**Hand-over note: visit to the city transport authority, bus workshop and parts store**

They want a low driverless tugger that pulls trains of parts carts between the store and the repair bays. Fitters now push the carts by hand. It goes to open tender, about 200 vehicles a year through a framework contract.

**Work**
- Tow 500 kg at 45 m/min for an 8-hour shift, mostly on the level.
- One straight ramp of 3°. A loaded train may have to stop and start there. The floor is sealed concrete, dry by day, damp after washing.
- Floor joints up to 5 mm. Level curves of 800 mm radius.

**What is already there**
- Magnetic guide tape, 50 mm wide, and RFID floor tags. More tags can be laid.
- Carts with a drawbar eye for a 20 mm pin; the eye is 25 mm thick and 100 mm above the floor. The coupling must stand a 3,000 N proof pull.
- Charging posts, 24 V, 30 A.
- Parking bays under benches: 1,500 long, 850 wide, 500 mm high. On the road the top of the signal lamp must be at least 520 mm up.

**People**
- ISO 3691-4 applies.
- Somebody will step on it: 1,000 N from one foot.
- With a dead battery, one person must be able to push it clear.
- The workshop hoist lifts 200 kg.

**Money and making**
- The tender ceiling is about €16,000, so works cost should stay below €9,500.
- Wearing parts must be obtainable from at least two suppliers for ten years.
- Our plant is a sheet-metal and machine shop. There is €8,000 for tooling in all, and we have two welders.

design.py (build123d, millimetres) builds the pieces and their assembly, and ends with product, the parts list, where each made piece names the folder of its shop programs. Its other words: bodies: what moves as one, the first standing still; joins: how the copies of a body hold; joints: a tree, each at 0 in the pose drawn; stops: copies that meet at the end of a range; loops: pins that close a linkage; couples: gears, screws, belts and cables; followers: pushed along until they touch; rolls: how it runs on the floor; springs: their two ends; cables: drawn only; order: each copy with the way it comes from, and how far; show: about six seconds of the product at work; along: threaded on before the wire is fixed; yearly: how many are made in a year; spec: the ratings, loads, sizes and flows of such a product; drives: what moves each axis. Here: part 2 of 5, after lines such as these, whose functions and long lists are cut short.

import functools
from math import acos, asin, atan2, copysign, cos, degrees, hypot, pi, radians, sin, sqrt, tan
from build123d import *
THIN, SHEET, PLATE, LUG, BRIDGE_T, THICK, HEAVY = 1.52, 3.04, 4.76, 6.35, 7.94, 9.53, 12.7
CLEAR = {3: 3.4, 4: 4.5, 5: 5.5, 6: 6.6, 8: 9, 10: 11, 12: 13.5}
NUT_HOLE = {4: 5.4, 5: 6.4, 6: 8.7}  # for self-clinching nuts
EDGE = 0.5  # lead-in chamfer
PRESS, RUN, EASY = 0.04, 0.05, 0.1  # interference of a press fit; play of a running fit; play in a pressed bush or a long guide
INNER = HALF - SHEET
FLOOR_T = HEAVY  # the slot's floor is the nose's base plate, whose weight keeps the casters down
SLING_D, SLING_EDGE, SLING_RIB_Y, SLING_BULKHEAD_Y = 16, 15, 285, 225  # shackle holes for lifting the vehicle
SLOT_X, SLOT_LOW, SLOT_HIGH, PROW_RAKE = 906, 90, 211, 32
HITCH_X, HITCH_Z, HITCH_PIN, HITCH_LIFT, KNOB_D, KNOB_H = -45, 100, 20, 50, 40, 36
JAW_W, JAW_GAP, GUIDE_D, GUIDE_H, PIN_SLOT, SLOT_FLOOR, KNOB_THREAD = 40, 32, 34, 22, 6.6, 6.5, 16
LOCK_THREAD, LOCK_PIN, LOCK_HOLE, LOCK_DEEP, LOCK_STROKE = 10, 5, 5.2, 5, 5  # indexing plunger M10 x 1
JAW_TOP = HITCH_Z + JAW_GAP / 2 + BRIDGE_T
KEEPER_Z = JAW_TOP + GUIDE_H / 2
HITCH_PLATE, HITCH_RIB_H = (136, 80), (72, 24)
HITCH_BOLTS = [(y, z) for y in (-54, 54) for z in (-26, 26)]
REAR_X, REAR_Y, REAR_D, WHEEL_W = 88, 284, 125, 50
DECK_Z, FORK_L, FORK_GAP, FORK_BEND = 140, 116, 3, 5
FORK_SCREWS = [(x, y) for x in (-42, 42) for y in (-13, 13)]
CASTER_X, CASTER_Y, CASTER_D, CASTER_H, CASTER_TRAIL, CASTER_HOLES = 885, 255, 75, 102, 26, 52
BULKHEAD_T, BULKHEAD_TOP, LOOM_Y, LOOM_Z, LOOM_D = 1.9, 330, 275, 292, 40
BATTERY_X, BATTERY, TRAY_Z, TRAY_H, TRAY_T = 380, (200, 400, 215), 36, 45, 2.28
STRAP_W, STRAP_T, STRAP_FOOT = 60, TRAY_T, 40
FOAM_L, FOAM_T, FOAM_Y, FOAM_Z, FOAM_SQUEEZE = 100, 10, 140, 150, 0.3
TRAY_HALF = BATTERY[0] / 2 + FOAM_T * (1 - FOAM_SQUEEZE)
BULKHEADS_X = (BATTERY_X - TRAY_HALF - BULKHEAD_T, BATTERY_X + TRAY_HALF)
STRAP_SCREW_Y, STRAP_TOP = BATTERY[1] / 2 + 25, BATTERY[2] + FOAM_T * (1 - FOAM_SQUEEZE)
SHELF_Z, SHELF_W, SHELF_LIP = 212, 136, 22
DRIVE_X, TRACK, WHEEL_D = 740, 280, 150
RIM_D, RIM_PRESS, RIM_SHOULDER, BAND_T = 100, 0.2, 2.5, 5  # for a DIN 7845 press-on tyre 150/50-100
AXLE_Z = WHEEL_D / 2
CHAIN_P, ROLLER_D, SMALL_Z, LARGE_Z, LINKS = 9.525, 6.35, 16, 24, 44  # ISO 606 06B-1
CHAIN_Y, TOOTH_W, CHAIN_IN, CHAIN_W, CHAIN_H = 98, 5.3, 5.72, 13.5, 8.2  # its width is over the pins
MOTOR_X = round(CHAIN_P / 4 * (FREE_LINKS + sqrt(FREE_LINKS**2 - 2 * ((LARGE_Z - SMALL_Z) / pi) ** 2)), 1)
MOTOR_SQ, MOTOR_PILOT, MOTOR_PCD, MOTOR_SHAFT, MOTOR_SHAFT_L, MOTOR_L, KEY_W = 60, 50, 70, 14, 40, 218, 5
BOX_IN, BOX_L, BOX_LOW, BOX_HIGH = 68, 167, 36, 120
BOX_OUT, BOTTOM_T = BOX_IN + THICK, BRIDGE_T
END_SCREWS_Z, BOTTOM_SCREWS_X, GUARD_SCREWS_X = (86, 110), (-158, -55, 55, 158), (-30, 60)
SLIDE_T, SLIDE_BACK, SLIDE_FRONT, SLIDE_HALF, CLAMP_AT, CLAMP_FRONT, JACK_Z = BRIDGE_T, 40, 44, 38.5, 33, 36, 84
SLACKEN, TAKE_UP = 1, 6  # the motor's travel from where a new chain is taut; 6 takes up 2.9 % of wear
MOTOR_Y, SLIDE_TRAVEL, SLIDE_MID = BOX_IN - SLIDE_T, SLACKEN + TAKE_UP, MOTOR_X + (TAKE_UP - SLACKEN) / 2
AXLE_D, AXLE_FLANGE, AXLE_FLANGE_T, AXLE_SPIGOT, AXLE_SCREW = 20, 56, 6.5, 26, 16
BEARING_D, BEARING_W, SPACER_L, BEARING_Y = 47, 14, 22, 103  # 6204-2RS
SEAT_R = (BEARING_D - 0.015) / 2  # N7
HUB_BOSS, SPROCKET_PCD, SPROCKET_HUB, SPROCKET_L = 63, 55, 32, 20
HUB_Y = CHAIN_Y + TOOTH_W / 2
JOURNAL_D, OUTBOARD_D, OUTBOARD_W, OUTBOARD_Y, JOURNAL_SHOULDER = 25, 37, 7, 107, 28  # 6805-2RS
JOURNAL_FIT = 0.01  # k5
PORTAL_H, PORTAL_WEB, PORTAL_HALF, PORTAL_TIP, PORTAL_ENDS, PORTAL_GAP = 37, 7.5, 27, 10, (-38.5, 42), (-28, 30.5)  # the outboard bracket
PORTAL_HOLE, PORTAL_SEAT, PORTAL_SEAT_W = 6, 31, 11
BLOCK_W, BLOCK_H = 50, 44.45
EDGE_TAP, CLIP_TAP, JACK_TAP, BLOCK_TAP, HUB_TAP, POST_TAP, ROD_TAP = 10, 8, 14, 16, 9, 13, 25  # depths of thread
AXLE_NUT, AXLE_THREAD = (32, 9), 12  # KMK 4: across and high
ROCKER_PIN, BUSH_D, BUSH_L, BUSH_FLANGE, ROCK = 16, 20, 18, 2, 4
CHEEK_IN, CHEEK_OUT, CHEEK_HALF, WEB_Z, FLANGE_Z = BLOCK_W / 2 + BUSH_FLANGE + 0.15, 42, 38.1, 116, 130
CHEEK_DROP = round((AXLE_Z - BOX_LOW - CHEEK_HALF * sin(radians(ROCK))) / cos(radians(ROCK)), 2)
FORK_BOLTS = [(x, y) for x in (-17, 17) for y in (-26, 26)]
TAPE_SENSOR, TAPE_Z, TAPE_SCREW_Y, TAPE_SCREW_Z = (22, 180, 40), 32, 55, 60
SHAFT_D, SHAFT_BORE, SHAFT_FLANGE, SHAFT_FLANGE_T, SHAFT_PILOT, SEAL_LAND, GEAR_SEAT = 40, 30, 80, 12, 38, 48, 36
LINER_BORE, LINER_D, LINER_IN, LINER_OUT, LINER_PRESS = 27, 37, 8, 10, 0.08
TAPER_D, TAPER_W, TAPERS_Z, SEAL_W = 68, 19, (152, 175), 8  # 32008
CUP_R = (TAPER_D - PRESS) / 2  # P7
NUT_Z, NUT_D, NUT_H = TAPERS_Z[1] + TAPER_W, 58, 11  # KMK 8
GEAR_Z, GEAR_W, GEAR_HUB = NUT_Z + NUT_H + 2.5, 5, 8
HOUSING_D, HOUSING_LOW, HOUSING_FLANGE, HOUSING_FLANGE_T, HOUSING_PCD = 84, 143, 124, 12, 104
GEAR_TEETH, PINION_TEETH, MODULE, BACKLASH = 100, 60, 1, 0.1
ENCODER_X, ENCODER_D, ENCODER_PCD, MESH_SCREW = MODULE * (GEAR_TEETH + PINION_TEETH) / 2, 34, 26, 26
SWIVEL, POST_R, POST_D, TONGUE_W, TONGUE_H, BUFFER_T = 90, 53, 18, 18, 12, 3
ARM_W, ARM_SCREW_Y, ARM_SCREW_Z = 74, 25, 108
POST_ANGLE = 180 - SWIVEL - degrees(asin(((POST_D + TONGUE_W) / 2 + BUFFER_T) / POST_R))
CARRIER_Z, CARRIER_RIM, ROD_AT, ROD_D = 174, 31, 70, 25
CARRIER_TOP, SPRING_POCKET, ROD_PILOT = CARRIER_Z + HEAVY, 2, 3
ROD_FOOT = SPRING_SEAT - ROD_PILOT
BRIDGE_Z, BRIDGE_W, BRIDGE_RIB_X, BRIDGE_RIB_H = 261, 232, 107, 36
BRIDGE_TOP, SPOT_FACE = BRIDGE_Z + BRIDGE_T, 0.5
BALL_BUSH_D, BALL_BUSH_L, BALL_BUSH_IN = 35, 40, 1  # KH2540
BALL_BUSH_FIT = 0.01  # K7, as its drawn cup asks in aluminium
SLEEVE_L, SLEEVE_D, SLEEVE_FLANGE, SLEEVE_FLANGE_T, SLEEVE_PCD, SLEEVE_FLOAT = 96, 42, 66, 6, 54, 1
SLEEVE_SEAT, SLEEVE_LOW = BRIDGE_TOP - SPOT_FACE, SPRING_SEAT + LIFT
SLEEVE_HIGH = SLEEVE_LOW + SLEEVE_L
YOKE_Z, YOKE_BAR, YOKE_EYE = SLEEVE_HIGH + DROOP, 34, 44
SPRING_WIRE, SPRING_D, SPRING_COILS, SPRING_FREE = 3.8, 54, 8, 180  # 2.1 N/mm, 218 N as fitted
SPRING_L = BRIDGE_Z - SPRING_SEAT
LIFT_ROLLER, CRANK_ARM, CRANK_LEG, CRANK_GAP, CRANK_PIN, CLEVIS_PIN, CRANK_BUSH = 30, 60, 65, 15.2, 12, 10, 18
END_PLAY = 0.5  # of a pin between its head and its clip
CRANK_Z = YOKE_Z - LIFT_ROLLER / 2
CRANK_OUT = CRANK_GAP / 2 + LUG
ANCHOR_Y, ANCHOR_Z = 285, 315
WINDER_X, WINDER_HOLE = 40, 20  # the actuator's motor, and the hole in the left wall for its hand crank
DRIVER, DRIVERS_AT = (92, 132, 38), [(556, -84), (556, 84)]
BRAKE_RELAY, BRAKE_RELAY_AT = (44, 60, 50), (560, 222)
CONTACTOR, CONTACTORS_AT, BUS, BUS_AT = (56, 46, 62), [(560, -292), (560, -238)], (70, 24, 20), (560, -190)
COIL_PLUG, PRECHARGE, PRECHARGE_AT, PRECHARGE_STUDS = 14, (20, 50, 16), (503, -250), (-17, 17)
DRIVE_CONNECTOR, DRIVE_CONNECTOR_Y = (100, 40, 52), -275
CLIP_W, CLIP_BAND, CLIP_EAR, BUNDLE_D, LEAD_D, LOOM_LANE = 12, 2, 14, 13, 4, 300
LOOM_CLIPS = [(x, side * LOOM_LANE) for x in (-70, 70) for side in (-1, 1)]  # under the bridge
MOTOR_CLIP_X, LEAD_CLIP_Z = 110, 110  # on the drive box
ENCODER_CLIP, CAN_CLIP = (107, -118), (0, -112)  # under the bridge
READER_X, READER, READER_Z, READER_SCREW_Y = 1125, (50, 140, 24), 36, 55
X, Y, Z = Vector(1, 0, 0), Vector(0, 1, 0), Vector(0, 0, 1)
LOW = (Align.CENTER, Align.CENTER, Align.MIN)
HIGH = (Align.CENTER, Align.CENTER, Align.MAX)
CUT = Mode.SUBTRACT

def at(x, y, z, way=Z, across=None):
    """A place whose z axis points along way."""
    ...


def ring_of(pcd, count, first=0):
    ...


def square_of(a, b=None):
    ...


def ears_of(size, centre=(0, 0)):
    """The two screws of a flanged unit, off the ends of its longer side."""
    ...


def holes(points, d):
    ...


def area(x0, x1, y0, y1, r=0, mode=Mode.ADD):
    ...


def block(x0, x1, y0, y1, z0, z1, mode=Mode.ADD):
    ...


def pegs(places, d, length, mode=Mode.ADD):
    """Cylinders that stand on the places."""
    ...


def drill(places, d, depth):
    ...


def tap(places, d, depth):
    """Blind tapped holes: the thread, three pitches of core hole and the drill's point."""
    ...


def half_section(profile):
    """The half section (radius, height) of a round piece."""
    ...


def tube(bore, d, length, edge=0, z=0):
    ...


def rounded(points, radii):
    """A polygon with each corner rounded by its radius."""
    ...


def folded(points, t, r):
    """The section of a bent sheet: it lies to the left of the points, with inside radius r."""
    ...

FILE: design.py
def make_battery_tray():
    with BuildPart() as tray:
        with BuildSketch(Plane.XZ):
            add(folded([(-TRAY_HALF, TRAY_H), (-TRAY_HALF, 0), (TRAY_HALF, 0), (TRAY_HALF, TRAY_H)], TRAY_T, TRAY_T))
        extrude(amount=INNER, both=True)
        drill([(0, side * STRAP_SCREW_Y, TRAY_T) for side in (-1, 1)], NUT_HOLE[6], TRAY_T)
        with BuildSketch():
            with GridLocations(0, 130, 1, 3):
                RectangleRounded(140, 100, 20)
            with GridLocations(0, 570, 1, 2):
                RectangleRounded(140, 55, 20)
        extrude(amount=TRAY_T, mode=CUT)
    return tray.part


def make_battery_strap():
    half = BATTERY[1] / 2 + 2 + STRAP_T
    with BuildPart() as strap:
        with BuildSketch(Plane.YZ):
            inner = half - STRAP_T
            add(folded([(-half - STRAP_FOOT, 0), (-inner, 0), (-inner, STRAP_TOP), (inner, STRAP_TOP), (inner, 0), (half + STRAP_FOOT, 0)], STRAP_T, STRAP_T))
        extrude(amount=STRAP_W / 2, both=True)
        drill([(0, side * STRAP_SCREW_Y, STRAP_T) for side in (-1, 1)], CLEAR[6], STRAP_T)
    return strap.part


def make_battery_pad():
    with BuildPart() as pad:
        with BuildSketch():
            RectangleRounded(STRAP_W, FOAM_L, 3)
        extrude(amount=FOAM_T)
    return pad.part


SHELF_X = BULKHEADS_X[1] + BULKHEAD_T
SHELF_SCREWS = [p for size, spots in ((DRIVER, DRIVERS_AT), (CONTACTOR, CONTACTORS_AT), (BUS, [BUS_AT]), (PRECHARGE, [PRECHARGE_AT]), (BRAKE_RELAY, [BRAKE_RELAY_AT])) for spot in spots for p in ears_of(size, spot)]


def make_power_shelf():
    with BuildPart() as shelf:
        with BuildSketch(Plane.XZ):
            add(folded([(0, 0), (SHELF_W - SHEET, 0), (SHELF_W - SHEET, SHEET - SHELF_LIP)], SHEET, SHEET))
        extrude(amount=INNER, both=True)
        drill([(x - SHELF_X, y, SHEET) for x, y in SHELF_SCREWS], NUT_HOLE[4], SHEET)
    return shelf.part


RODS = square_of(2 * ROD_AT)
SLEEVE_SCREWS = ring_of(SLEEVE_PCD, 3, 90)
CLIP_SCREWS = [(x, y - copysign(CLIP_EAR, y)) for x, y in LOOM_CLIPS]
LEAD_SCREWS = [(ENCODER_CLIP[0] - CLIP_EAR, ENCODER_CLIP[1]), (CAN_CLIP[0], CAN_CLIP[1] - CLIP_EAR)]
CONNECTOR_SCREWS = ears_of(DRIVE_CONNECTOR, (0, DRIVE_CONNECTOR_Y))


def make_bridge():
    """The drive unit's leads rise through the middle window, which also passes their plug."""
    with BuildPart() as bridge:
        with BuildSketch():
            Rectangle(BRIDGE_W, 2 * INNER)
            area(-26, 26, -100, 27, r=15, mode=CUT)
            for side in (-1, 1):
                area(-85, 85, side * 140, side * 240, r=25, mode=CUT)
            holes(RODS, SLEEVE_D + SLEEVE_FLOAT)
            holes([(x + dx, y + dy) for x, y in RODS for dx, dy in SLEEVE_SCREWS] + CLIP_SCREWS + LEAD_SCREWS, 5)
            holes(CONNECTOR_SCREWS, 4)
        extrude(amount=BRIDGE_T)
        drill([(x, y, BRIDGE_T) for x, y in RODS], SLEEVE_FLANGE + 2, SPOT_FACE)
    return bridge.part


def make_bridge_rib():
    """With the lids off, a sling's shackles go in the front rib and the rear bulkhead."""
    with BuildPart() as rib:
        with BuildSketch():
            area(-INNER, INNER, 0, BRIDGE_RIB_H)
            holes([(side * SLING_RIB_Y, BRIDGE_RIB_H - SLING_EDGE) for side in (-1, 1)], SLING_D)
        extrude(amount=PLATE)
    return rib.part


def lug(height, r, foot, hole):
    with BuildPart() as piece:
        with BuildSketch():
            add(rounded([(-foot, 0), (foot, 0), (r, height + r), (-r, height + r)], [0, 0, r - 1, r - 1]))
            holes([(0, height)], hole)
        extrude(amount=LUG)
    return piece.part


def make_crank_lug():
    return lug(CRANK_Z - BRIDGE_TOP, 15, 24, CRANK_PIN + 0.2)


def make_anchor_lug():
    return lug(ANCHOR_Z - BRIDGE_TOP, 13, 22, CLEVIS_PIN + 0.2)


def make_caster_pad():
    """It fills the corner between the side wall and the slot's back wall."""
    reach, wall = INNER - CASTER_Y, SLOT_X - CASTER_X - SHEET / cos(radians(PROW_RAKE))
    with BuildPart() as pad:
        with BuildSketch():
            add(rounded([(-40, -40), (70, -40), (70, reach - (70 - wall) / tan(radians(PROW_RAKE))), (wall, reach), (-40, reach)], [8, 8, 0, 0, 0]))
            holes(square_of(CASTER_HOLES), 6)
        extrude(amount=LUG)
    return pad.part


def make_caster_gusset():
    with BuildPart() as gusset:
        with BuildSketch():
            Polygon((0, 8), (8, 0), (100, 0), (100, 10), (10, 80), (0, 80), align=None)
        extrude(amount=PLATE)
    return gusset.part


def make_reader_bracket():
    half, high = READER[1] / 2 + 4, SLOT_LOW - FLOOR_T - READER_Z - READER[2]
    with BuildPart() as bracket:
        with BuildSketch(Plane.YZ):
            add(folded([(-half, high), (-half, 0), (half, 0), (half, high)], SHEET, SHEET))
        extrude(amount=18, both=True)
        drill([(0, side * READER_SCREW_Y, SHEET) for side in (-1, 1)], NUT_HOLE[4], SHEET)
    return bracket.part


# Hitch
def make_hitch_plate():
    with BuildPart() as plate:
        with BuildSketch():
            RectangleRounded(*HITCH_PLATE, 12)
            holes(HITCH_BOLTS, CLEAR[12])
        extrude(amount=BRIDGE_T)
    return plate.part


def make_clevis_plate():
    with BuildPart() as jaw:
        with BuildSketch():
            Circle(JAW_W / 2)
            area(0, -HITCH_X - BRIDGE_T, -JAW_W / 2, JAW_W / 2)
            Circle(HITCH_PIN / 2 + 0.4, mode=CUT)
        extrude(amount=BRIDGE_T)
    return jaw.part


PIN_GUIDE = tube(HITCH_PIN + 0.4, GUIDE_D, GUIDE_H, EDGE)
HITCH_PIN_L = JAW_TOP + GUIDE_H - (HITCH_Z + JAW_GAP / 2 - HITCH_LIFT)
HITCH_PIN_SECTION = [(0, -HITCH_PIN_L), (HITCH_PIN / 2, -HITCH_PIN_L, 2.5), (HITCH_PIN / 2, 0, EDGE), (3.9, 0), (3.9, 3.15), (5, 3.15), (5, KNOB_THREAD, 1), (0, KNOB_THREAD)]
SLOT_ENDS = (KEEPER_Z - JAW_TOP - GUIDE_H - HITCH_LIFT + (PIN_SLOT - 6) / 2, KEEPER_Z - JAW_TOP - GUIDE_H + 1)
LOCK_HOLES = [(0, HITCH_PIN / 2, -GUIDE_H / 2 - lift) for lift in (0, HITCH_LIFT)]
LOCK_THREAD_L, LOCK_BODY, LOCK_TIP = 6, 11, (GUIDE_D - HITCH_PIN) / 2 + LOCK_DEEP - 0.5


def make_pin_guide():
    with BuildPart() as guide:
        revolve(half_section(PIN_GUIDE), Axis.Z)
        drill([at(0, -GUIDE_D / 2, GUIDE_H / 2, -Y)], 6, GUIDE_D / 2)
        drill([at(0, GUIDE_D / 2, GUIDE_H / 2, Y)], LOCK_THREAD, GUIDE_D / 2)
    return guide.part


def make_hitch_pin():
    """The keeper screw runs in its slot, which ends the lift; an indexing plunger bolts it down or up by two holes."""
    with BuildPart() as pin:
        revolve(half_section(HITCH_PIN_SECTION), Axis.Z)
        with BuildSketch(Plane.XZ.offset(SLOT_FLOOR)):
            with Locations((0, sum(SLOT_ENDS) / 2)):
                SlotCenterToCenter(SLOT_ENDS[1] - SLOT_ENDS[0], PIN_SLOT, rotation=90)
        extrude(amount=HITCH_PIN, mode=CUT)
        drill([at(*spot, Y) for spot in LOCK_HOLES], LOCK_HOLE, LOCK_DEEP)
        with Locations(*(at(*spot, Y) * Pos(0, 0, -LOCK_DEEP) for spot in LOCK_HOLES)):
            Cone(0, LOCK_HOLE / 2, LOCK_HOLE / 2 * tan(radians(31)), align=HIGH, mode=CUT)
    return pin.part


def make_plunger():
    """Its collar stands on z = 0; the spring in its chamber is left out."""
    with BuildPart() as plunger:
        revolve(half_section([(0, -LOCK_THREAD_L), (LOCK_THREAD / 2, -LOCK_THREAD_L, EDGE), (LOCK_THREAD / 2, LOCK_BODY), (0, LOCK_BODY)]), Axis.Z)
        with BuildSketch():
            RegularPolygon(6, 6, major_radius=False)
        extrude(amount=5)
        drill([(0, 0, LOCK_BODY)], LOCK_PIN + RUN, LOCK_BODY + LOCK_THREAD_L)
        pegs([(0, 0, -3)], 7.5, LOCK_STROKE + 3, CUT)
    return plunger.part


def make_plunger_bolt():
    r = LOCK_PIN / 2
    return turned([(0, -LOCK_TIP), (r, -LOCK_TIP, EDGE), (r, -3), (3.7, -3), (3.7, 0), (r, 0), (r, LOCK_BODY), (6, LOCK_BODY), (6, LOCK_BODY + 6), (10.5, LOCK_BODY + 10), (10.5, LOCK_BODY + 15, 1.5), (0, LOCK_BODY + 15)])


# Rear wheels, but for the tread
FORK_HALF, FORK_TOP = WHEEL_W / 2 + FORK_GAP + PLATE, DECK_Z - REAR_D / 2


def make_wheel_bracket():
    """Two of them, foot to foot, carry a rear axle."""
    with BuildPart() as bracket:
        with BuildSketch(Plane.YZ):
            add(folded([(FORK_HALF, -30), (FORK_HALF, FORK_TOP), (1, FORK_TOP)], PLATE, FORK_BEND))
        extrude(amount=FORK_L / 2, both=True)
        with BuildSketch(Plane.XZ):
            add(rounded([(-FORK_L / 2, FORK_TOP), (-FORK_L / 2, FORK_TOP - 28), (-20, -24), (20, -24), (FORK_L / 2, FORK_TOP - 28), (FORK_L / 2, FORK_TOP)], [0, 0, 16, 16, 0, 0]))
        extrude(amount=FORK_HALF, both=True, mode=Mode.INTERSECT)
        drill([at(0, FORK_HALF, 0, Y)], AXLE_D + 0.5, PLATE)
        drill([(x, y, FORK_TOP) for x, y in FORK_SCREWS if y > 0], NUT_HOLE[6], PLATE)
    return bracket.part


def headed_pin(d, head, grip, groove, width, play):
    """The section of a pin with a head below z = 0 and a clip's groove beyond its grip."""
    r, z = (d - play) / 2, grip + END_PLAY
    return [(0, -3), (head / 2, -3, EDGE), (head / 2, 0), (r, 0), (r, z), (groove / 2, z), (groove / 2, z + width), (r, z + width), (r, z + width + 3, 0.8), (0, z + width + 3)]


REAR_HEAD, REAR_FLATS = 5, 24
REAR_AXLE = [(0, -REAR_HEAD), (14, -REAR_HEAD, EDGE), (14, 0), (AXLE_D / 2, 0), (AXLE_D / 2, 2 * FORK_HALF - 2.5), (9.2, 2 * FORK_HALF - 2.5), (9.2, 2 * FORK_HALF - 0.5), (AXLE_D / 2, 2 * FORK_HALF - 0.5),
             (AXLE_D / 2, 2 * FORK_HALF + AXLE_THREAD, 0.8), (0, 2 * FORK_HALF + AXLE_THREAD)]  # M20 x 1 for a KMK 4 nut
BEARING_SPACER = tube(AXLE_D + 0.5, 26, SPACER_L, 0.3)
SIDE_SPACER = tube(AXLE_D + 0.5, 26, FORK_GAP, 0.3)


def turned(profile):
    with BuildPart() as piece:
        revolve(half_section(profile), Axis.Z)
    return piece.part


def make_rear_axle():
    with BuildPart() as axle:
        revolve(half_section(REAR_AXLE), Axis.Z)
        for side in (-1, 1):
            block(-15, 15, side * REAR_FLATS / 2, side * 15, -REAR_HEAD, 0, CUT)
    return axle.part


def make_bearing_spacer():
    return turned(BEARING_SPACER)


def make_side_spacer():
    return turned(SIDE_SPACER)


def make_rear_wheel_centre():
    half = [(20, SPACER_L / 2), (SEAT_R, SPACER_L / 2), (SEAT_R, WHEEL_W / 2), (30, WHEEL_W / 2), (32, 5), (45, 5), (47, WHEEL_W / 2), (52, WHEEL_W / 2)]
    return turned(half + [(r, -z) for r, z in half[::-1]])


def make_rear_wheel_tread():
    return turned([(52, -WHEEL_W / 2), (REAR_D / 2, -WHEEL_W / 2, 2.5), (REAR_D / 2, WHEEL_W / 2, 2.5), (52, WHEEL_W / 2)])


# Casters
def make_caster_plate():
    with BuildPart() as plate:
        with BuildSketch():
            RectangleRounded(68, 68, 8)
            holes(square_of(CASTER_HOLES), CLEAR[6])
        extrude(amount=-4)
        Cylinder(25, 10, align=HIGH)
        Cylinder(6, 18, align=HIGH)
    return plate.part


def make_caster_fork():
    top, axle = CASTER_H - 10.1, CASTER_D / 2
    with BuildPart() as fork:
        with BuildSketch(Plane.XZ):
            add(rounded([(18, top - 6), (-24, top - 6), (-CASTER_TRAIL - 13, axle - 10), (-CASTER_TRAIL + 7, axle - 10)], [0, 0, 7, 7]))
        extrude(amount=20, both=True)
        block(-60, 60, -17, 17, 0, top - 8, CUT)
        pegs([(0, 0, top - 8)], 54, 8)
        drill([(0, 0, top)], 12.1, 8)
        pegs([at(-CASTER_TRAIL, -21, axle, Y)], 10, 42)
    return fork.part


def make_caster_wheel():
    return turned([(5.05, -16.7), (12, -16.7), (14, -10), (26, -10), (28, -15), (CASTER_D / 2, -15, 3), (CASTER_D / 2, 15, 3), (28, 15), (26, 10), (14, 10), (12, 16.7), (5.05, 16.7)])


# Drive box
MOTOR_SCREWS, SLIDE_SCREWS, PORTAL_SCREWS = ring_of(MOTOR_PCD, 4, 45), [(0, -CLAMP_AT), (0, CLAMP_AT)], [(-CLAMP_AT, 0), (CLAMP_FRONT, 0)]
CLAMP_SCREWS = SLIDE_SCREWS + PORTAL_SCREWS  # all four stand clear of chain and tyre
CLIP_SPOT, JACK_SPOT = (CLIP_EAR - MOTOR_CLIP_X, BOX_HIGH, THICK / 2), (SLIDE_FRONT, AXLE_Z - JACK_Z, SLIDE_T / 2)
EDGE_TAPS = [*((side * BOX_L, z, side * X) for side in (-1, 1) for z in END_SCREWS_Z), *((x, BOX_LOW, -Y) for x in BOTTOM_SCREWS_X), *((x, BOX_HIGH, Y) for x in GUARD_SCREWS_X)]


def make_drive_side_plate():
    """One motor's slide is clamped to its slots; the other motor's tail passes through its window."""
    with BuildPart() as plate:
        with BuildSketch():
            area(-BOX_L, BOX_L, BOX_LOW, BOX_HIGH)
            with Locations((-SLIDE_MID, AXLE_Z)):
                RectangleRounded(MOTOR_SQ + SLIDE_TRAVEL + 3, MOTOR_SQ + 2, 3, mode=CUT)
            with Locations((SLIDE_MID, AXLE_Z)):
                SlotCenterToCenter(SLIDE_TRAVEL, MOTOR_SHAFT + 10, mode=CUT)
                with Locations(*MOTOR_SCREWS):
                    SlotCenterToCenter(SLIDE_TRAVEL, 10, mode=CUT)  # room for the heads
                with Locations(*CLAMP_SCREWS):
                    SlotCenterToCenter(SLIDE_TRAVEL, CLEAR[5], mode=CUT)
            holes([(0, AXLE_Z)], AXLE_D)
            holes([(x, AXLE_Z + z) for x, z in square_of(2 * AXLE_SCREW)], CLEAR[6])
        extrude(amount=THICK)
        tap([at(x, y, THICK / 2, way) for x, y, way in EDGE_TAPS], 5, EDGE_TAP)
        tap([at(*CLIP_SPOT, Y)], 5, CLIP_TAP)
    return plate.part


def make_motor_slide():
    """Carries a motor; the tension screw draws it toward the end plate."""
    with BuildPart() as plate:
        with BuildSketch():
            area(-SLIDE_BACK, SLIDE_FRONT, -SLIDE_HALF, SLIDE_HALF, r=5)
            holes([(0, 0)], MOTOR_PILOT + 0.3)
            holes(MOTOR_SCREWS, CLEAR[5])
            holes(CLAMP_SCREWS, 5)
        extrude(amount=SLIDE_T)
        tap([at(*JACK_SPOT, X)], 4, JACK_TAP)
    return plate.part


BOX_MID = BOX_IN + THICK / 2


def make_drive_end_plate():
    with BuildPart() as plate:
        with BuildSketch():
            area(-BOX_OUT - 4, BOX_OUT + 4, BOX_LOW, BOX_HIGH, r=4)
            holes([(side * BOX_MID, z) for side in (-1, 1) for z in END_SCREWS_Z], CLEAR[5])
            holes([(side * TAPE_SCREW_Y, TAPE_SCREW_Z) for side in (-1, 1)], 4)
            holes([(MOTOR_Y + SLIDE_T / 2, JACK_Z)], CLEAR[4])
            holes([(CLIP_EAR, LEAD_CLIP_Z)], 5)
        extrude(amount=PLATE)
    return plate.part


def make_drive_bottom_plate():
    with BuildPart() as plate:
        with BuildSketch():
            RectangleRounded(2 * BOX_L, 2 * BOX_OUT + 8, 4)
            holes([(x, side * BOX_MID) for side in (-1, 1) for x in BOTTOM_SCREWS_X], CLEAR[5])
            for side in (-1, 1):
                area(side * 70, side * 145, -50, 50, r=15, mode=CUT)
        extrude(amount=BOTTOM_T)
    return plate.part


def make_axle_block():
    """One bore takes both stub axles; the rocker's bore crosses it."""
    with BuildPart() as piece:
        Box(BLOCK_W, 2 * BOX_IN, BLOCK_H)
        for way, half, d in ((X, BLOCK_W / 2, BUSH_D), (Y, BOX_IN, AXLE_D)):
            drill([at(*(way * half), way)], d, 2 * half)
            with Locations(*(at(*(way * side * half), way * side) for side in (-1, 1))):
                Cone(d / 2, d / 2 + EDGE, EDGE, align=HIGH, mode=CUT)
        tap([at(x, side * BOX_IN, z, side * Y) for side in (-1, 1) for x, z in square_of(2 * AXLE_SCREW)], 6, BLOCK_TAP)
    return piece.part


SEAT_Z = BEARING_Y - BOX_OUT
AXLE_NUT_Z = SEAT_Z + 2 * BEARING_W + SPACER_L
STUB_AXLE = [(0, -AXLE_SPIGOT), ((AXLE_D - 0.03) / 2, -AXLE_SPIGOT, 1), ((AXLE_D - 0.03) / 2, 0), (AXLE_FLANGE / 2, 0, EDGE), (AXLE_FLANGE / 2, AXLE_FLANGE_T, EDGE), (13, AXLE_FLANGE_T), (13, SEAT_Z, 0.3), (AXLE_D / 2, SEAT_Z),
             (AXLE_D / 2, AXLE_NUT_Z - 2), (9.2, AXLE_NUT_Z - 2), (9.2, AXLE_NUT_Z), (AXLE_D / 2, AXLE_NUT_Z), (AXLE_D / 2, AXLE_NUT_Z + AXLE_THREAD, 0.8), (0, AXLE_NUT_Z + AXLE_THREAD)]  # M20 x 1 for a KMK 4 nut


def make_stub_axle():
    with BuildPart() as axle:
        revolve(half_section(STUB_AXLE), Axis.Z)
        drill([(x, y, AXLE_FLANGE_T) for x, y in square_of(2 * AXLE_SCREW)], CLEAR[6], AXLE_FLANGE_T)
    return axle.part


HUB_IN, HUB_OUT, HUB_SEAT = TRACK / 2 - WHEEL_W / 2 - HUB_Y, TRACK / 2 + WHEEL_W / 2 - HUB_Y, BEARING_Y + BEARING_W - HUB_Y
HUB_FACE = HUB_SEAT + SPACER_L + BEARING_W
RIM_R, HUB_RECESS, RELIEF_W, RELIEF_DEEP = (RIM_D + RIM_PRESS) / 2, 41, 10, 16
WHEEL_HUB = [(SEAT_R, 0, EDGE), (HUB_BOSS / 2, 0, EDGE), (HUB_BOSS / 2, HUB_IN - RIM_SHOULDER), (RIM_D / 2 + 3, HUB_IN - RIM_SHOULDER, EDGE), (RIM_D / 2 + 3, HUB_IN, EDGE), (RIM_R, HUB_IN), (RIM_R, HUB_OUT, 1),
             (HUB_RECESS, HUB_OUT, 1), (HUB_RECESS, HUB_FACE), (SEAT_R, HUB_FACE, EDGE), (SEAT_R, HUB_SEAT + SPACER_L), (20, HUB_SEAT + SPACER_L), (20, HUB_SEAT), (SEAT_R, HUB_SEAT)]
SPROCKET_SCREWS = ring_of(SPROCKET_PCD, 6)
TYRE_HALF, CROWN = WHEEL_W / 2 - 1, 0.4
TYRE = [(RIM_D / 2 + BAND_T, -TYRE_HALF), (WHEEL_D / 2 - CROWN, -TYRE_HALF, 2), (WHEEL_D / 2, 0), (WHEEL_D / 2 - CROWN, TYRE_HALF, 2), (RIM_D / 2 + BAND_T, TYRE_HALF)]


def make_wheel_hub():
    """Both seats are bored to size with the tyre on, whose squeeze closes them by up to 0.05; a groove round the outer one takes most of it."""
    with BuildPart() as hub:
        revolve(half_section(WHEEL_HUB), Axis.Z)
        revolve(half_section(tube(2 * (HUB_RECESS - RELIEF_W), 2 * HUB_RECESS, RELIEF_DEEP, z=HUB_FACE - RELIEF_DEEP)), Axis.Z, mode=CUT)
        tap([at(x, y, 0, -Z) for x, y in SPROCKET_SCREWS], 4, HUB_TAP)
    return hub.part


def make_drive_tyre():
    return turned(TYRE)


def make_tyre_band():
    """The steel band that the tread is cast on; pressed on the hub, it holds over 300 N m at the loosest fit."""
    return turned(tube(RIM_D, RIM_D + 2 * BAND_T, WHEEL_W, 1, -WHEEL_W / 2))


def pitch_radius(teeth):
    return CHAIN_P / 2 / sin(pi / teeth)


def tip_radius(teeth):
    return round(pitch_radius(teeth) + 1.7, 1)


def tooth_gaps(teeth):
    """ISO 606 teeth, a gap on the x axis: for each gap its tip, flank, seat, flank and tip points."""
    seat, flank, r = 0.51 * ROLLER_D, 0.12 * ROLLER_D * (teeth + 2), pitch_radius(teeth)
    half = radians(140 - 90 / teeth) / 2
    way = Vector(-cos(half), sin(half))
    root, centre = Vector(r, 0) + way * seat, Vector(r, 0) + way * (seat + flank)
    turn = acos((centre.length**2 + tip_radius(teeth) ** 2 - flank**2) / (2 * centre.length * tip_radius(teeth)))
    tip = Vector(*polar(tip_radius(teeth), degrees(atan2(centre.Y, centre.X) - turn)))
    middle = centre + ((tip + root) / 2 - centre).normalized() * flank
    points = [Vector(p.X, -p.Y) for p in (tip, middle, root)] + [Vector(r - seat, 0), root, middle, tip]
    return [[p.rotate(Axis.Z, 360 * k / teeth) for p in points] for k in range(teeth)]


def sprocket_outline(teeth):
    gaps, edges = tooth_gaps(teeth), []
    for gap, after in zip(gaps, gaps[1:] + gaps[:1]):
        edges += [Edge.make_three_point_arc(*gap[k : k + 3]) for k in (0, 2, 4)]
        edges.append(Edge.make_three_point_arc(gap[6], (gap[6] + after[0]).normalized() * tip_radius(teeth), after[0]))
    return Face(Wire(edges))


WHEEL_SPROCKET = [(20, -TOOTH_W, EDGE), (tip_radius(LARGE_Z), -TOOTH_W, 0.8), (tip_radius(LARGE_Z), 0, 0.8), (SEAT_R - EASY, 0), (SEAT_R - EASY, BEARING_Y - HUB_Y - 0.25, EDGE), (20, BEARING_Y - HUB_Y - 0.25)]
JOURNAL_R, JOURNAL_Z = (JOURNAL_D + JOURNAL_FIT) / 2, (OUTBOARD_Y - HUB_Y, OUTBOARD_Y + OUTBOARD_W + EDGE - HUB_Y)
MOTOR_SPROCKET = [(MOTOR_SHAFT / 2, -SPROCKET_L, EDGE), (SPROCKET_HUB / 2, -SPROCKET_L, EDGE), (SPROCKET_HUB / 2, -TOOTH_W), (tip_radius(SMALL_Z), -TOOTH_W, 0.8), (tip_radius(SMALL_Z), 0, 0.8),
                  (JOURNAL_SHOULDER / 2, 0), (JOURNAL_SHOULDER / 2, JOURNAL_Z[0], 0.3), (JOURNAL_R, JOURNAL_Z[0]), (JOURNAL_R, JOURNAL_Z[1], EDGE), (MOTOR_SHAFT / 2, JOURNAL_Z[1], EDGE)]
SET_SCREW_Z, KEY_TOP = 7 - SPROCKET_L, MOTOR_SHAFT / 2 + 2.3  # DIN 6885 key 5 x 5


def make_wheel_sprocket():
    with BuildPart() as wheel:
        revolve(half_section(WHEEL_SPROCKET), Axis.Z)
        extrude(sprocket_outline(LARGE_Z), 30, both=True, mode=Mode.INTERSECT)
        drill([(x, y, 0) for x, y in SPROCKET_SCREWS], CLEAR[4], TOOTH_W)
    return wheel.part


def make_motor_sprocket():
    """Its journal runs in the outboard bearing, so the chain pulls between two bearings."""
    with BuildPart() as wheel:
        revolve(half_section(MOTOR_SPROCKET), Axis.Z)
        extrude(sprocket_outline(SMALL_Z), 30, both=True, mode=Mode.INTERSECT)
        block(0, KEY_TOP, -KEY_W / 2, KEY_W / 2, -SPROCKET_L, JOURNAL_Z[1], CUT)
        drill([at(0, -SPROCKET_HUB / 2, SET_SCREW_Z, -Y)], 5, SPROCKET_HUB / 2)
    return wheel.part


def portal_outline():
    back, front = PORTAL_ENDS
    return rounded([(back, -PORTAL_TIP), (0, -PORTAL_HALF), (front, -PORTAL_TIP), (front, PORTAL_TIP), (0, PORTAL_HALF), (back, PORTAL_TIP)], [3, 24, 3, 3, 24, 3])


def make_outboard_bracket():
    """Straddles the motor's sprocket, one leg between the chain's strands. It finds its place on the bearing, whose outer ring floats
    in it, and two of the slide's clamp screws hold it. Of the chain's 880 N at rated torque, under 300 N are left to the gearhead."""
    with BuildPart() as bracket:
        extrude(portal_outline(), PORTAL_H)
        block(*PORTAL_GAP, -PORTAL_HALF, PORTAL_HALF, 0, PORTAL_H - PORTAL_WEB, CUT)
        drill([(0, 0, PORTAL_H)], OUTBOARD_D, PORTAL_H)
        with Locations(at(0, 0, PORTAL_H - PORTAL_WEB, -Z)):
            Cone(OUTBOARD_D / 2, OUTBOARD_D / 2 + EDGE, EDGE, align=HIGH, mode=CUT)
        drill([(x, y, PORTAL_H) for x, y in PORTAL_SCREWS], PORTAL_HOLE, PORTAL_H)
        with BuildSketch(Plane.XY.offset(PORTAL_SEAT)):
            with Locations(*((x + copysign(PORTAL_SEAT_W, x), y) for x, y in PORTAL_SCREWS)):
                SlotCenterToCenter(2 * PORTAL_SEAT_W, PORTAL_SEAT_W)
        extrude(amount=PORTAL_H, mode=CUT)
    return bracket.part


def chain_loop(off):
    """The pitch line round both sprockets, moved out by off."""
    big, small = pitch_radius(LARGE_Z) + off, pitch_radius(SMALL_Z) + off
    turn = degrees(acos((big - small) / MOTOR_X))
    a, b = [Vector(*polar(big, t)) for t in (turn, 180, -turn)], [Vector(MOTOR_X, 0) + Vector(*polar(small, t)) for t in (-turn, 0, turn)]
    return Face(Wire([Edge.make_three_point_arc(*a), Edge.make_line(a[2], b[0]), Edge.make_three_point_arc(*b), Edge.make_line(b[2], a[0])]))


def make_chain():
    """The links as one band that straddles the teeth."""
    with BuildPart() as chain:
        extrude(chain_loop(CHAIN_H / 2), CHAIN_W / 2, both=True)
        extrude(chain_loop(-CHAIN_H / 2), CHAIN_W, both=True, mode=CUT)
        extrude(chain_loop(1.74), CHAIN_IN / 2, both=True, mode=CUT)
    return chain.part


GUARD_Y = TRACK / 2 - WHEEL_W / 2 - 4


def make_chain_guard():
    """It drops over the wheel's boss and the outboard bracket; a driver reaches the upper clamp screw through its slot."""
    front = MOTOR_X + 48
    with BuildPart() as guard:
        with BuildSketch(Plane.YZ.offset(-48)):
            add(folded([(GUARD_Y, BOX_LOW - 4), (GUARD_Y, BOX_HIGH + THIN), (BOX_IN - 2, BOX_HIGH + THIN)], THIN, THIN))
        extrude(amount=front + 48)
        with BuildSketch(Plane.XZ):
            area(-80, HUB_BOSS / 2 + 4, 0, AXLE_Z + HUB_BOSS / 2 + 3, r=20)
            area(MOTOR_X - SLACKEN + PORTAL_ENDS[0] - 2, front + 30, 0, AXLE_Z + PORTAL_HALF - 1, r=15)
            with Locations((SLIDE_MID, AXLE_Z + CLAMP_AT)):
                SlotCenterToCenter(SLIDE_TRAVEL, 8)
        extrude(amount=-TRACK, mode=CUT)
        drill([(x, BOX_MID, BOX_HIGH + THIN) for x in GUARD_SCREWS_X], CLEAR[5], THIN)
    return guard.part


def make_debris_plate():
    deep, wide, high = TAPE_SENSOR
    with BuildPart() as plate:
        with BuildSketch(Plane.XZ):
            add(folded([(1, -THIN - 2), (deep + THIN, -THIN - 2), (deep + THIN, high + 6)], THIN, THIN))
        extrude(amount=wide / 2, both=True)
        drill([at(deep + THIN, side * TAPE_SCREW_Y, TAPE_SCREW_Z - TAPE_Z, X) for side in (-1, 1)], CLEAR[4], THIN)
    return plate.part


def make_tape_sensor():
    deep, wide, high = TAPE_SENSOR
    with BuildPart() as sensor:
        block(0, deep, -wide / 2, wide / 2, 0, high)
        pegs([(deep / 2, 0, high)], 12, 12)
        drill([at(deep, side * TAPE_SCREW_Y, TAPE_SCREW_Z - TAPE_Z, X) for side in (-1, 1)], CLEAR[4], deep)
    return sensor.part


MOTOR_PLUGS = [(-11, -180), (11, -180)]


def make_gearmotor():
    """Flange, gearhead, motor, brake and encoder, from z = 0 back; the plugs stand on its -y side."""
    with BuildPart() as motor:
        for z0, z1, square in ((0, -14, True), (-14, -62, False), (-62, -160, True), (-160, -162, False), (-162, -198, True), (-198, -MOTOR_L, False)):
            with BuildSketch(Plane.XY.offset(z0)):
                RectangleRounded(MOTOR_SQ, MOTOR_SQ, 5) if square else Circle(MOTOR_SQ / 2 - 2)
            extrude(amount=z1 - z0)
        Cylinder(MOTOR_PILOT / 2, 3, align=LOW)
        for x, z in MOTOR_PLUGS:
            block(x - 9, x + 9, -MOTOR_SQ / 2, -MOTOR_SQ / 2 - 32, z - 10, z + 10)
        drill([(0, 0, 3)], 17.1, 23)
        drill([(x, y, 0) for x, y in MOTOR_SCREWS], 5, 14)
    return motor.part


def make_gearmotor_shaft():
    collar = HUB_Y - SPROCKET_L - MOTOR_Y
    with BuildPart() as shaft:
        revolve(half_section([(0, -19.9), (8.5, -19.9), (8.5, collar), (MOTOR_SHAFT / 2, collar), (MOTOR_SHAFT / 2, MOTOR_SHAFT_L, EDGE), (0, MOTOR_SHAFT_L)]), Axis.Z)
        block(0, KEY_TOP - 0.3, -KEY_W / 2, KEY_W / 2, MOTOR_SHAFT_L - 18, MOTOR_SHAFT_L - 2)
    return shaft.part


# Rocker and swivel
ROCKER_BUSH = [(ROCKER_PIN / 2, -BUSH_L, EDGE), ((BUSH_D + PRESS) / 2, -BUSH_L, EDGE), ((BUSH_D + PRESS) / 2, 0), (14, 0), (14, BUSH_FLANGE), (ROCKER_PIN / 2, BUSH_FLANGE, EDGE)]
CLIP_Z = CHEEK_OUT + 0.2
ROCKER_PIN_HALF = [((ROCKER_PIN - EASY) / 2, CLIP_Z), (6, CLIP_Z), (6, CLIP_Z + 1.5), ((ROCKER_PIN - EASY) / 2, CLIP_Z + 1.5), ((ROCKER_PIN - EASY) / 2, CLIP_Z + 5, 0.8), (0, CLIP_Z + 5)]  # DIN 6799 grooves
ROCKER_PIN_SECTION = [(p[0], -p[1], *p[2:]) for p in ROCKER_PIN_HALF[::-1]] + ROCKER_PIN_HALF

def make_rocker_bush():
    return turned(ROCKER_BUSH)


def make_rocker_pin():
    return turned(ROCKER_PIN_SECTION)


def make_swivel_fork():
    """Its cheeks meet the bottom plate at the end of the rocker's swing."""
    top = FLANGE_Z - AXLE_Z
    with BuildPart() as fork:
        block(-CHEEK_OUT, CHEEK_OUT, -CHEEK_HALF, CHEEK_HALF, -CHEEK_DROP, top)
        block(-CHEEK_IN, CHEEK_IN, -CHEEK_HALF, CHEEK_HALF, -CHEEK_DROP, WEB_Z - AXLE_Z, CUT)
        drill([at(CHEEK_OUT, 0, 0, X)], ROCKER_PIN, 2 * CHEEK_OUT)
        drill([(0, 0, top)], SHAFT_PILOT, FLANGE_Z - WEB_Z)
        drill([(x, y, top) for x, y in FORK_BOLTS], CLEAR[8], FLANGE_Z - WEB_Z)
        drill([at(-CHEEK_OUT, side * ARM_SCREW_Y, ARM_SCREW_Z - AXLE_Z, -X) for side in (-1, 1)], 8, CHEEK_OUT - CHEEK_IN)
        with Locations(*(at(side * CHEEK_OUT, 0, 0, side * X) for side in (-1, 1))):
            Cone(ROCKER_PIN / 2, ROCKER_PIN / 2 + EDGE, EDGE, align=HIGH, mode=CUT)
        with Locations((0, 0, top)):
            Cone(SHAFT_PILOT / 2, SHAFT_PILOT / 2 + EDGE, EDGE, align=HIGH, mode=CUT)
    return fork.part


SHAFT_TOP = GEAR_Z + GEAR_W + GEAR_HUB - FLANGE_Z
SWIVEL_SHAFT = [(SHAFT_BORE / 2, -4, EDGE), ((SHAFT_PILOT - RUN) / 2, -4, EDGE), ((SHAFT_PILOT - RUN) / 2, 0), (SHAFT_FLANGE / 2, 0, EDGE), (SHAFT_FLANGE / 2, SHAFT_FLANGE_T, EDGE), (SEAL_LAND / 2, SHAFT_FLANGE_T),
                (SEAL_LAND / 2, TAPERS_Z[0] - FLANGE_Z, 1), (SHAFT_D / 2, TAPERS_Z[0] - FLANGE_Z), (SHAFT_D / 2, NUT_Z - FLANGE_Z - 3.15), (18.9, NUT_Z - FLANGE_Z - 3.15), (18.9, NUT_Z - FLANGE_Z), (SHAFT_D / 2, NUT_Z - FLANGE_Z),
                (SHAFT_D / 2, GEAR_Z - FLANGE_Z, 1), ((GEAR_SEAT - 0.03) / 2, GEAR_Z - FLANGE_Z), ((GEAR_SEAT - 0.03) / 2, SHAFT_TOP, EDGE), (SHAFT_BORE / 2, SHAFT_TOP, EDGE)]  # M40 x 1.5 for a KMK 8 nut
BORE_LINER = [(LINER_BORE / 2, -LINER_IN, EDGE), ((SHAFT_BORE + LINER_PRESS) / 2, -LINER_IN, EDGE), ((SHAFT_BORE + LINER_PRESS) / 2, 0), (LINER_D / 2, 0, EDGE), (LINER_D / 2, LINER_OUT, EDGE),
              (LINER_D / 2 - 1.5, LINER_OUT), (LINER_BORE / 2 + 1, LINER_OUT - 4), (LINER_BORE / 2, 0)]


def make_swivel_shaft():
    with BuildPart() as shaft:
        revolve(half_section(SWIVEL_SHAFT), Axis.Z)
        drill([(x, y, SHAFT_FLANGE_T) for x, y in FORK_BOLTS], 8, SHAFT_FLANGE_T)
    return shaft.part


def make_bore_liner():
    """A flared mouth in each end of the shaft keeps the leads off the steel."""
    return turned(BORE_LINER)


BEARING_HOUSING = [(p[0], p[1] - CARRIER_Z, *p[2:]) for p in [
    (CUP_R, HOUSING_LOW, 1), (HOUSING_D / 2, HOUSING_LOW, EDGE), (HOUSING_D / 2, CARRIER_Z - HOUSING_FLANGE_T), (HOUSING_FLANGE / 2, CARRIER_Z - HOUSING_FLANGE_T, EDGE), (HOUSING_FLANGE / 2, CARRIER_Z, EDGE),
    ((HOUSING_D - RUN) / 2, CARRIER_Z), ((HOUSING_D - RUN) / 2, NUT_Z, 1), (CUP_R, NUT_Z, EDGE), (CUP_R, TAPERS_Z[1]), (30, TAPERS_Z[1]), (30, TAPERS_Z[0] + TAPER_W), (CUP_R, TAPERS_Z[0] + TAPER_W)]]
HOUSING_SCREWS, POSTS = ring_of(HOUSING_PCD, 4, 45), [polar(POST_R, side * POST_ANGLE) for side in (1, -1)]
POST_L = CARRIER_Z - HOUSING_FLANGE_T - FLANGE_Z - 1.5
STOP_POST = [(0, -POST_L), (POST_D / 2, -POST_L, EDGE), (POST_D / 2, 0, EDGE), (0, 0)]


def make_bearing_housing():
    with BuildPart() as housing:
        revolve(half_section(BEARING_HOUSING), Axis.Z)
        drill([(x, y, 0) for x, y in HOUSING_SCREWS], 8, HOUSING_FLANGE_T)
        drill([(x, y, 0) for x, y in POSTS], CLEAR[10], HOUSING_FLANGE_T)
    return housing.part


def make_stop_post():
    with BuildPart() as post:
        revolve(half_section(STOP_POST), Axis.Z)
        tap([(0, 0, 0)], 10, POST_TAP)
    return post.part


def make_stop_arm():
    """Bolted to the fork; its tongue meets the posts, and bears the 2.5 kN that both motors give there."""
    low, shoulder, top = ARM_SCREW_Z - 12, FLANGE_Z - 5, FLANGE_Z + TONGUE_H
    half = [(ARM_W / 2, low), (ARM_W / 2, shoulder), (TONGUE_W / 2, shoulder), (TONGUE_W / 2, top)]
    with BuildPart() as arm:
        with BuildSketch():
            add(rounded(half + [(-y, z) for y, z in half[::-1]], [6, 6, 4, 0, 0, 4, 6, 6]))
            holes([(side * ARM_SCREW_Y, ARM_SCREW_Z) for side in (-1, 1)], CLEAR[8])
        extrude(amount=HEAVY)
    return arm.part


def make_swivel_buffer():
    with BuildPart() as buffer:
        with BuildSketch():
            RectangleRounded(HEAVY, TONGUE_H, 1)
        extrude(amount=BUFFER_T)
    return buffer.part


def make_taper_cone():
    return turned([(SHAFT_D / 2, 0, 1), (27, 0), (32, 4.5), (28, TAPER_W), (SHAFT_D / 2, TAPER_W, EDGE)])


def make_taper_cup():
    return turned([(32.05, 4.5), (TAPER_D / 2, 4.5), (TAPER_D / 2, TAPER_W, 1), (28.05, TAPER_W)])


def make_lip_seal():
    r = SEAL_LAND / 2
    return turned([(r + 1, 0), (TAPER_D / 2, 0), (TAPER_D / 2, SEAL_W, EDGE), (TAPER_D / 2 - 2, SEAL_W), (TAPER_D / 2 - 2, 2), (r + 3, 2), (r + 2.5, 6.5), (r + 0.8, 6.5), (r, 5.5), (r + 1, 2)])


def make_locknut(d, outside, high):
    """A slotted nut with its locking insert in a collar on top."""
    with BuildPart() as nut:
        revolve(half_section([(d / 2, 0), (outside / 2 - 3, 0), (outside / 2, 2), (outside / 2, high - 2), (outside / 2 - 2.5, high - 2), (outside / 2 - 2.5, high, EDGE), (d / 2, high)]), Axis.Z)
        with PolarLocations(outside / 2, 4):
            Box(4, 4 + d / 20, 3 * high, mode=CUT)
    return nut.part


def gear_outline(teeth):
    """Involute teeth of 20 degrees, a tooth on the x axis."""
    pitch, angle = MODULE * teeth / 2, radians(20)
    half = lambda r: degrees((pi * MODULE / 2 - BACKLASH) / 2 / pitch + tan(angle) - angle - tan(a := acos(pitch * cos(angle) / r)) + a)
    radii, edges = (pitch - 1.25 * MODULE, pitch, pitch + MODULE), []
    for k in range(teeth):
        up, down = ([Vector(*polar(r, 360 * k / teeth + side * half(r))) for r in radii] for side in (-1, 1))
        after = Vector(*polar(radii[0], 360 * (k + 1) / teeth - half(radii[0])))
        edges += [Edge.make_three_point_arc(*up), Edge.make_line(up[2], down[2]), Edge.make_three_point_arc(*down[::-1]), Edge.make_line(down[0], after)]
    return Face(Wire(edges))


def gear_blank(teeth, bore, hub):
    tip = MODULE * (teeth + 2) / 2
    return [(bore / 2, 0, 0.3), (tip, 0), (tip, GEAR_W), (hub / 2, GEAR_W), (hub / 2, GEAR_W + GEAR_HUB, EDGE), (bore / 2, GEAR_W + GEAR_HUB, 0.3)]


GEAR_HUB_D, PINION_HUB_D, ENCODER_SHAFT = 50, 22, 6


def gear(teeth, bore, hub):
    with BuildPart() as wheel:
        extrude(gear_outline(teeth), GEAR_W)
        revolve(half_section([(0, GEAR_W), (hub / 2, GEAR_W), (hub / 2, GEAR_W + GEAR_HUB, EDGE), (0, GEAR_W + GEAR_HUB)]), Axis.Z)
        revolve(half_section([(0, 0), (bore / 2 + 0.3, 0), (bore / 2, 0.3), (bore / 2, GEAR_W + GEAR_HUB - 0.3), (bore / 2 + 0.3, GEAR_W + GEAR_HUB), (0, GEAR_W + GEAR_HUB)]), Axis.Z, mode=CUT)
        drill([at(0, hub / 2, GEAR_W + GEAR_HUB / 2, Y)], 4, hub / 2)
    return wheel.part


def make_swivel_gear():
    return gear(GEAR_TEETH, GEAR_SEAT, GEAR_HUB_D)


def make_encoder_pinion():
    return gear(PINION_TEETH, ENCODER_SHAFT, PINION_HUB_D)


ENCODER_SCREWS, MESH_SCREWS = ring_of(ENCODER_PCD, 3), [(MESH_SCREW, side * MESH_SCREW) for side in (-1, 1)]


def make_encoder_plate():
    """Its slots set the mesh; they lie outside the pinion's rim."""
    with BuildPart() as plate:
        with BuildSketch():
            area(-19, MESH_SCREW + 8, -MESH_SCREW - 7, MESH_SCREW + 7, r=6)
            Circle(7.6, mode=CUT)
            holes(ENCODER_SCREWS, CLEAR[3])
            with Locations(*MESH_SCREWS):
                SlotCenterToCenter(2, CLEAR[4], mode=CUT)
        extrude(amount=SHEET)
    return plate.part


def make_swivel_encoder():
    with BuildPart() as encoder:
        revolve(half_section([(0, -32), (ENCODER_D / 2, -32, 1.5), (ENCODER_D / 2, 0), (7.5, 0), (7.5, 3), (ENCODER_SHAFT / 2 + 0.05, 3), (ENCODER_SHAFT / 2 + 0.05, -12), (0, -12)]), Axis.Z)
        drill([(x, y, 0) for x, y in ENCODER_SCREWS], 3, 7)
    return encoder.part


def make_encoder_shaft():
    return turned([(0, -11.9), (ENCODER_SHAFT / 2, -11.9), (ENCODER_SHAFT / 2, GEAR_Z + GEAR_W - CARRIER_TOP, 0.3), (0, GEAR_Z + GEAR_W - CARRIER_TOP)])


# Suspension and lift
CARRIER_FRONT = ENCODER_X + MESH_SCREW + 8
CARRIER_CLIP_SPOT = (CARRIER_FRONT, CLIP_EAR, HEAVY / 2)


def carrier_blank():
    with BuildPart() as plate:
        with BuildSketch():
            RectangleRounded(2 * (ROD_AT + CARRIER_RIM), 2 * (ROD_AT + CARRIER_RIM), CARRIER_RIM)
            area(0, CARRIER_FRONT, -40, 40, r=10)
            Circle(HOUSING_D / 2, mode=CUT)
            holes([(ENCODER_X, 0)], ENCODER_D + 3)
            holes([(ENCODER_X + x, y) for x, y in MESH_SCREWS], 4)
            holes(HOUSING_SCREWS, CLEAR[8])
            holes(RODS + POSTS, CLEAR[10])
        extrude(amount=HEAVY)
    return plate.part


def make_carrier():
    """Each corner has a pocket for a spring, and in it the pilot of a rod."""
    with BuildPart() as carrier:
        add(carrier_blank())
        Cone(HOUSING_D / 2 + EDGE, HOUSING_D / 2, EDGE, align=LOW, mode=CUT)
        drill([(x, y, HEAVY) for x, y in RODS], SPRING_D + 1, SPRING_POCKET)
        drill([(x, y, HEAVY) for x, y in RODS], ROD_D + RUN, SPRING_POCKET + ROD_PILOT)
        tap([at(*CARRIER_CLIP_SPOT, X)], 5, CLIP_TAP)
    return carrier.part


ROD_L, SLEEVE_BORE = YOKE_Z - ROD_FOOT, BALL_BUSH_D - BALL_BUSH_FIT
GUIDE_SLEEVE = [(SLEEVE_BORE / 2, SLEEVE_LOW - SLEEVE_SEAT, EDGE), (SLEEVE_D / 2, SLEEVE_LOW - SLEEVE_SEAT, 1), (SLEEVE_D / 2, 0), (SLEEVE_FLANGE / 2, 0, EDGE), (SLEEVE_FLANGE / 2, SLEEVE_FLANGE_T, EDGE),
                (SLEEVE_D / 2, SLEEVE_FLANGE_T), (SLEEVE_D / 2, SLEEVE_HIGH - SLEEVE_SEAT, EDGE), (SLEEVE_BORE / 2, SLEEVE_HIGH - SLEEVE_SEAT, EDGE)]


def make_guide_rod():
    with BuildPart() as rod:
        revolve(half_section([(0, 0), (ROD_D / 2, 0, EDGE), (ROD_D / 2, ROD_L, 1.5), (0, ROD_L)]), Axis.Z)
        tap([at(0, 0, 0, -Z), at(0, 0, ROD_L)], 10, ROD_TAP)
    return rod.part


def make_guide_sleeve():
    """Holds two linear ball bushings; when the tyres skid, the lower one bears 980 N of its 2,230."""
    with BuildPart() as sleeve:
        revolve(half_section(GUIDE_SLEEVE), Axis.Z)
        drill([(x, y, SLEEVE_FLANGE_T) for x, y in SLEEVE_SCREWS], CLEAR[5], SLEEVE_FLANGE_T)
    return sleeve.part


def make_ball_bushing():
    return make_ring(ROD_D + RUN, BALL_BUSH_D, BALL_BUSH_L, EDGE)


def make_suspension_spring():
    return turned(tube(SPRING_D - 2 * SPRING_WIRE, SPRING_D, SPRING_L))


def make_lift_yoke():
    with BuildPart() as yoke:
        with BuildSketch():
            with Locations((-ROD_AT, 0), (ROD_AT, 0)):
                SlotCenterToCenter(2 * ROD_AT, YOKE_BAR, rotation=90)
            Rectangle(2 * ROD_AT, YOKE_BAR)
            fillet(vertices().filter_by(lambda v: abs(v.Y) < YOKE_BAR), 10)
            with Locations(*RODS):
                Circle(YOKE_EYE / 2)
            holes(RODS, CLEAR[10])
        extrude(amount=HEAVY)
    return yoke.part


def make_crank_plate():
    with BuildPart() as plate:
        with BuildSketch():
            Circle(16)
            with Locations((-CRANK_ARM / 2, 0)):
                SlotCenterToCenter(CRANK_ARM, 22)
            with Locations((0, CRANK_LEG / 2)):
                SlotCenterToCenter(CRANK_LEG, 22, rotation=90)
            Polygon((0, 0), (0, 30), (-11, 30), (-26, 11), (-26, 0), align=None)
            Circle(CRANK_BUSH / 2, mode=CUT)
            holes([(-CRANK_ARM, 0), (0, CRANK_LEG)], CLEVIS_PIN)
        extrude(amount=LUG)
    return plate.part


CRANK_LUG_IN = CRANK_OUT + 0.7
CRANK_BUSH_HALF = [(12, CRANK_GAP / 2), ((CRANK_BUSH + PRESS) / 2, CRANK_GAP / 2), ((CRANK_BUSH + PRESS) / 2, CRANK_OUT + 0.3, EDGE), (CRANK_PIN / 2, CRANK_OUT + 0.3, EDGE)]
CRANK_BUSH_SECTION = [(p[0], -p[1], *p[2:]) for p in CRANK_BUSH_HALF[::-1]] + CRANK_BUSH_HALF
CRANK_PIN_SECTION = headed_pin(CRANK_PIN, 18, 2 * (CRANK_LUG_IN + LUG), 9, 1.3, EASY)
CLEVIS_PIN_SECTION = headed_pin(CLEVIS_PIN, 15, 2 * CRANK_OUT, 7, 1.1, RUN)


def make_crank_bush():
    return turned(CRANK_BUSH_SECTION)


def make_crank_pin():
    return turned(CRANK_PIN_SECTION)


def make_clevis_pin():
    return turned(CLEVIS_PIN_SECTION)


def make_roller_inner():
    return turned([(5, -7.5), (11, -7.5), (11, -6), (8, -6), (8, 6), (11, 6), (11, 7.5), (5, 7.5)])


def make_lift_roller():
    return turned([(11.1, -7), (LIFT_ROLLER / 2, -7, EDGE), (LIFT_ROLLER / 2, 7, EDGE), (11.1, 7), (11.1, 5.9), (8.05, 5.9), (8.05, -5.9), (11.1, -5.9)])


def make_actuator_case():
    """The rear eye is at the origin; the motor lies beside the tube, with the hand crank's socket behind it."""
    with BuildPart() as case:
        pegs([at(-7.3, 0, 0, X)], 20, 14.6)
        block(-7.3, 7.3, -10, 10, 0, 26)
        with BuildSketch(Plane.XY.offset(26)):
            with Locations((WINDER_X / 2, 0)):
                SlotCenterToCenter(WINDER_X, 42)
        extrude(amount=36)
        pegs([(0, 0, 62)], 34, 110)
        pegs([(WINDER_X, 0, 62)], 38, 80)
        pegs([(WINDER_X, 0, 16)], 14, 10)
        with BuildSketch(Location((WINDER_X, 0, 16))):
            RegularPolygon(3, 6, major_radius=False)
        extrude(amount=10, mode=CUT)
        drill([(0, 0, 172)], 20.1, 100)
        drill([at(7.3, 0, 0, X)], CLEVIS_PIN, 14.6)
    return case.part
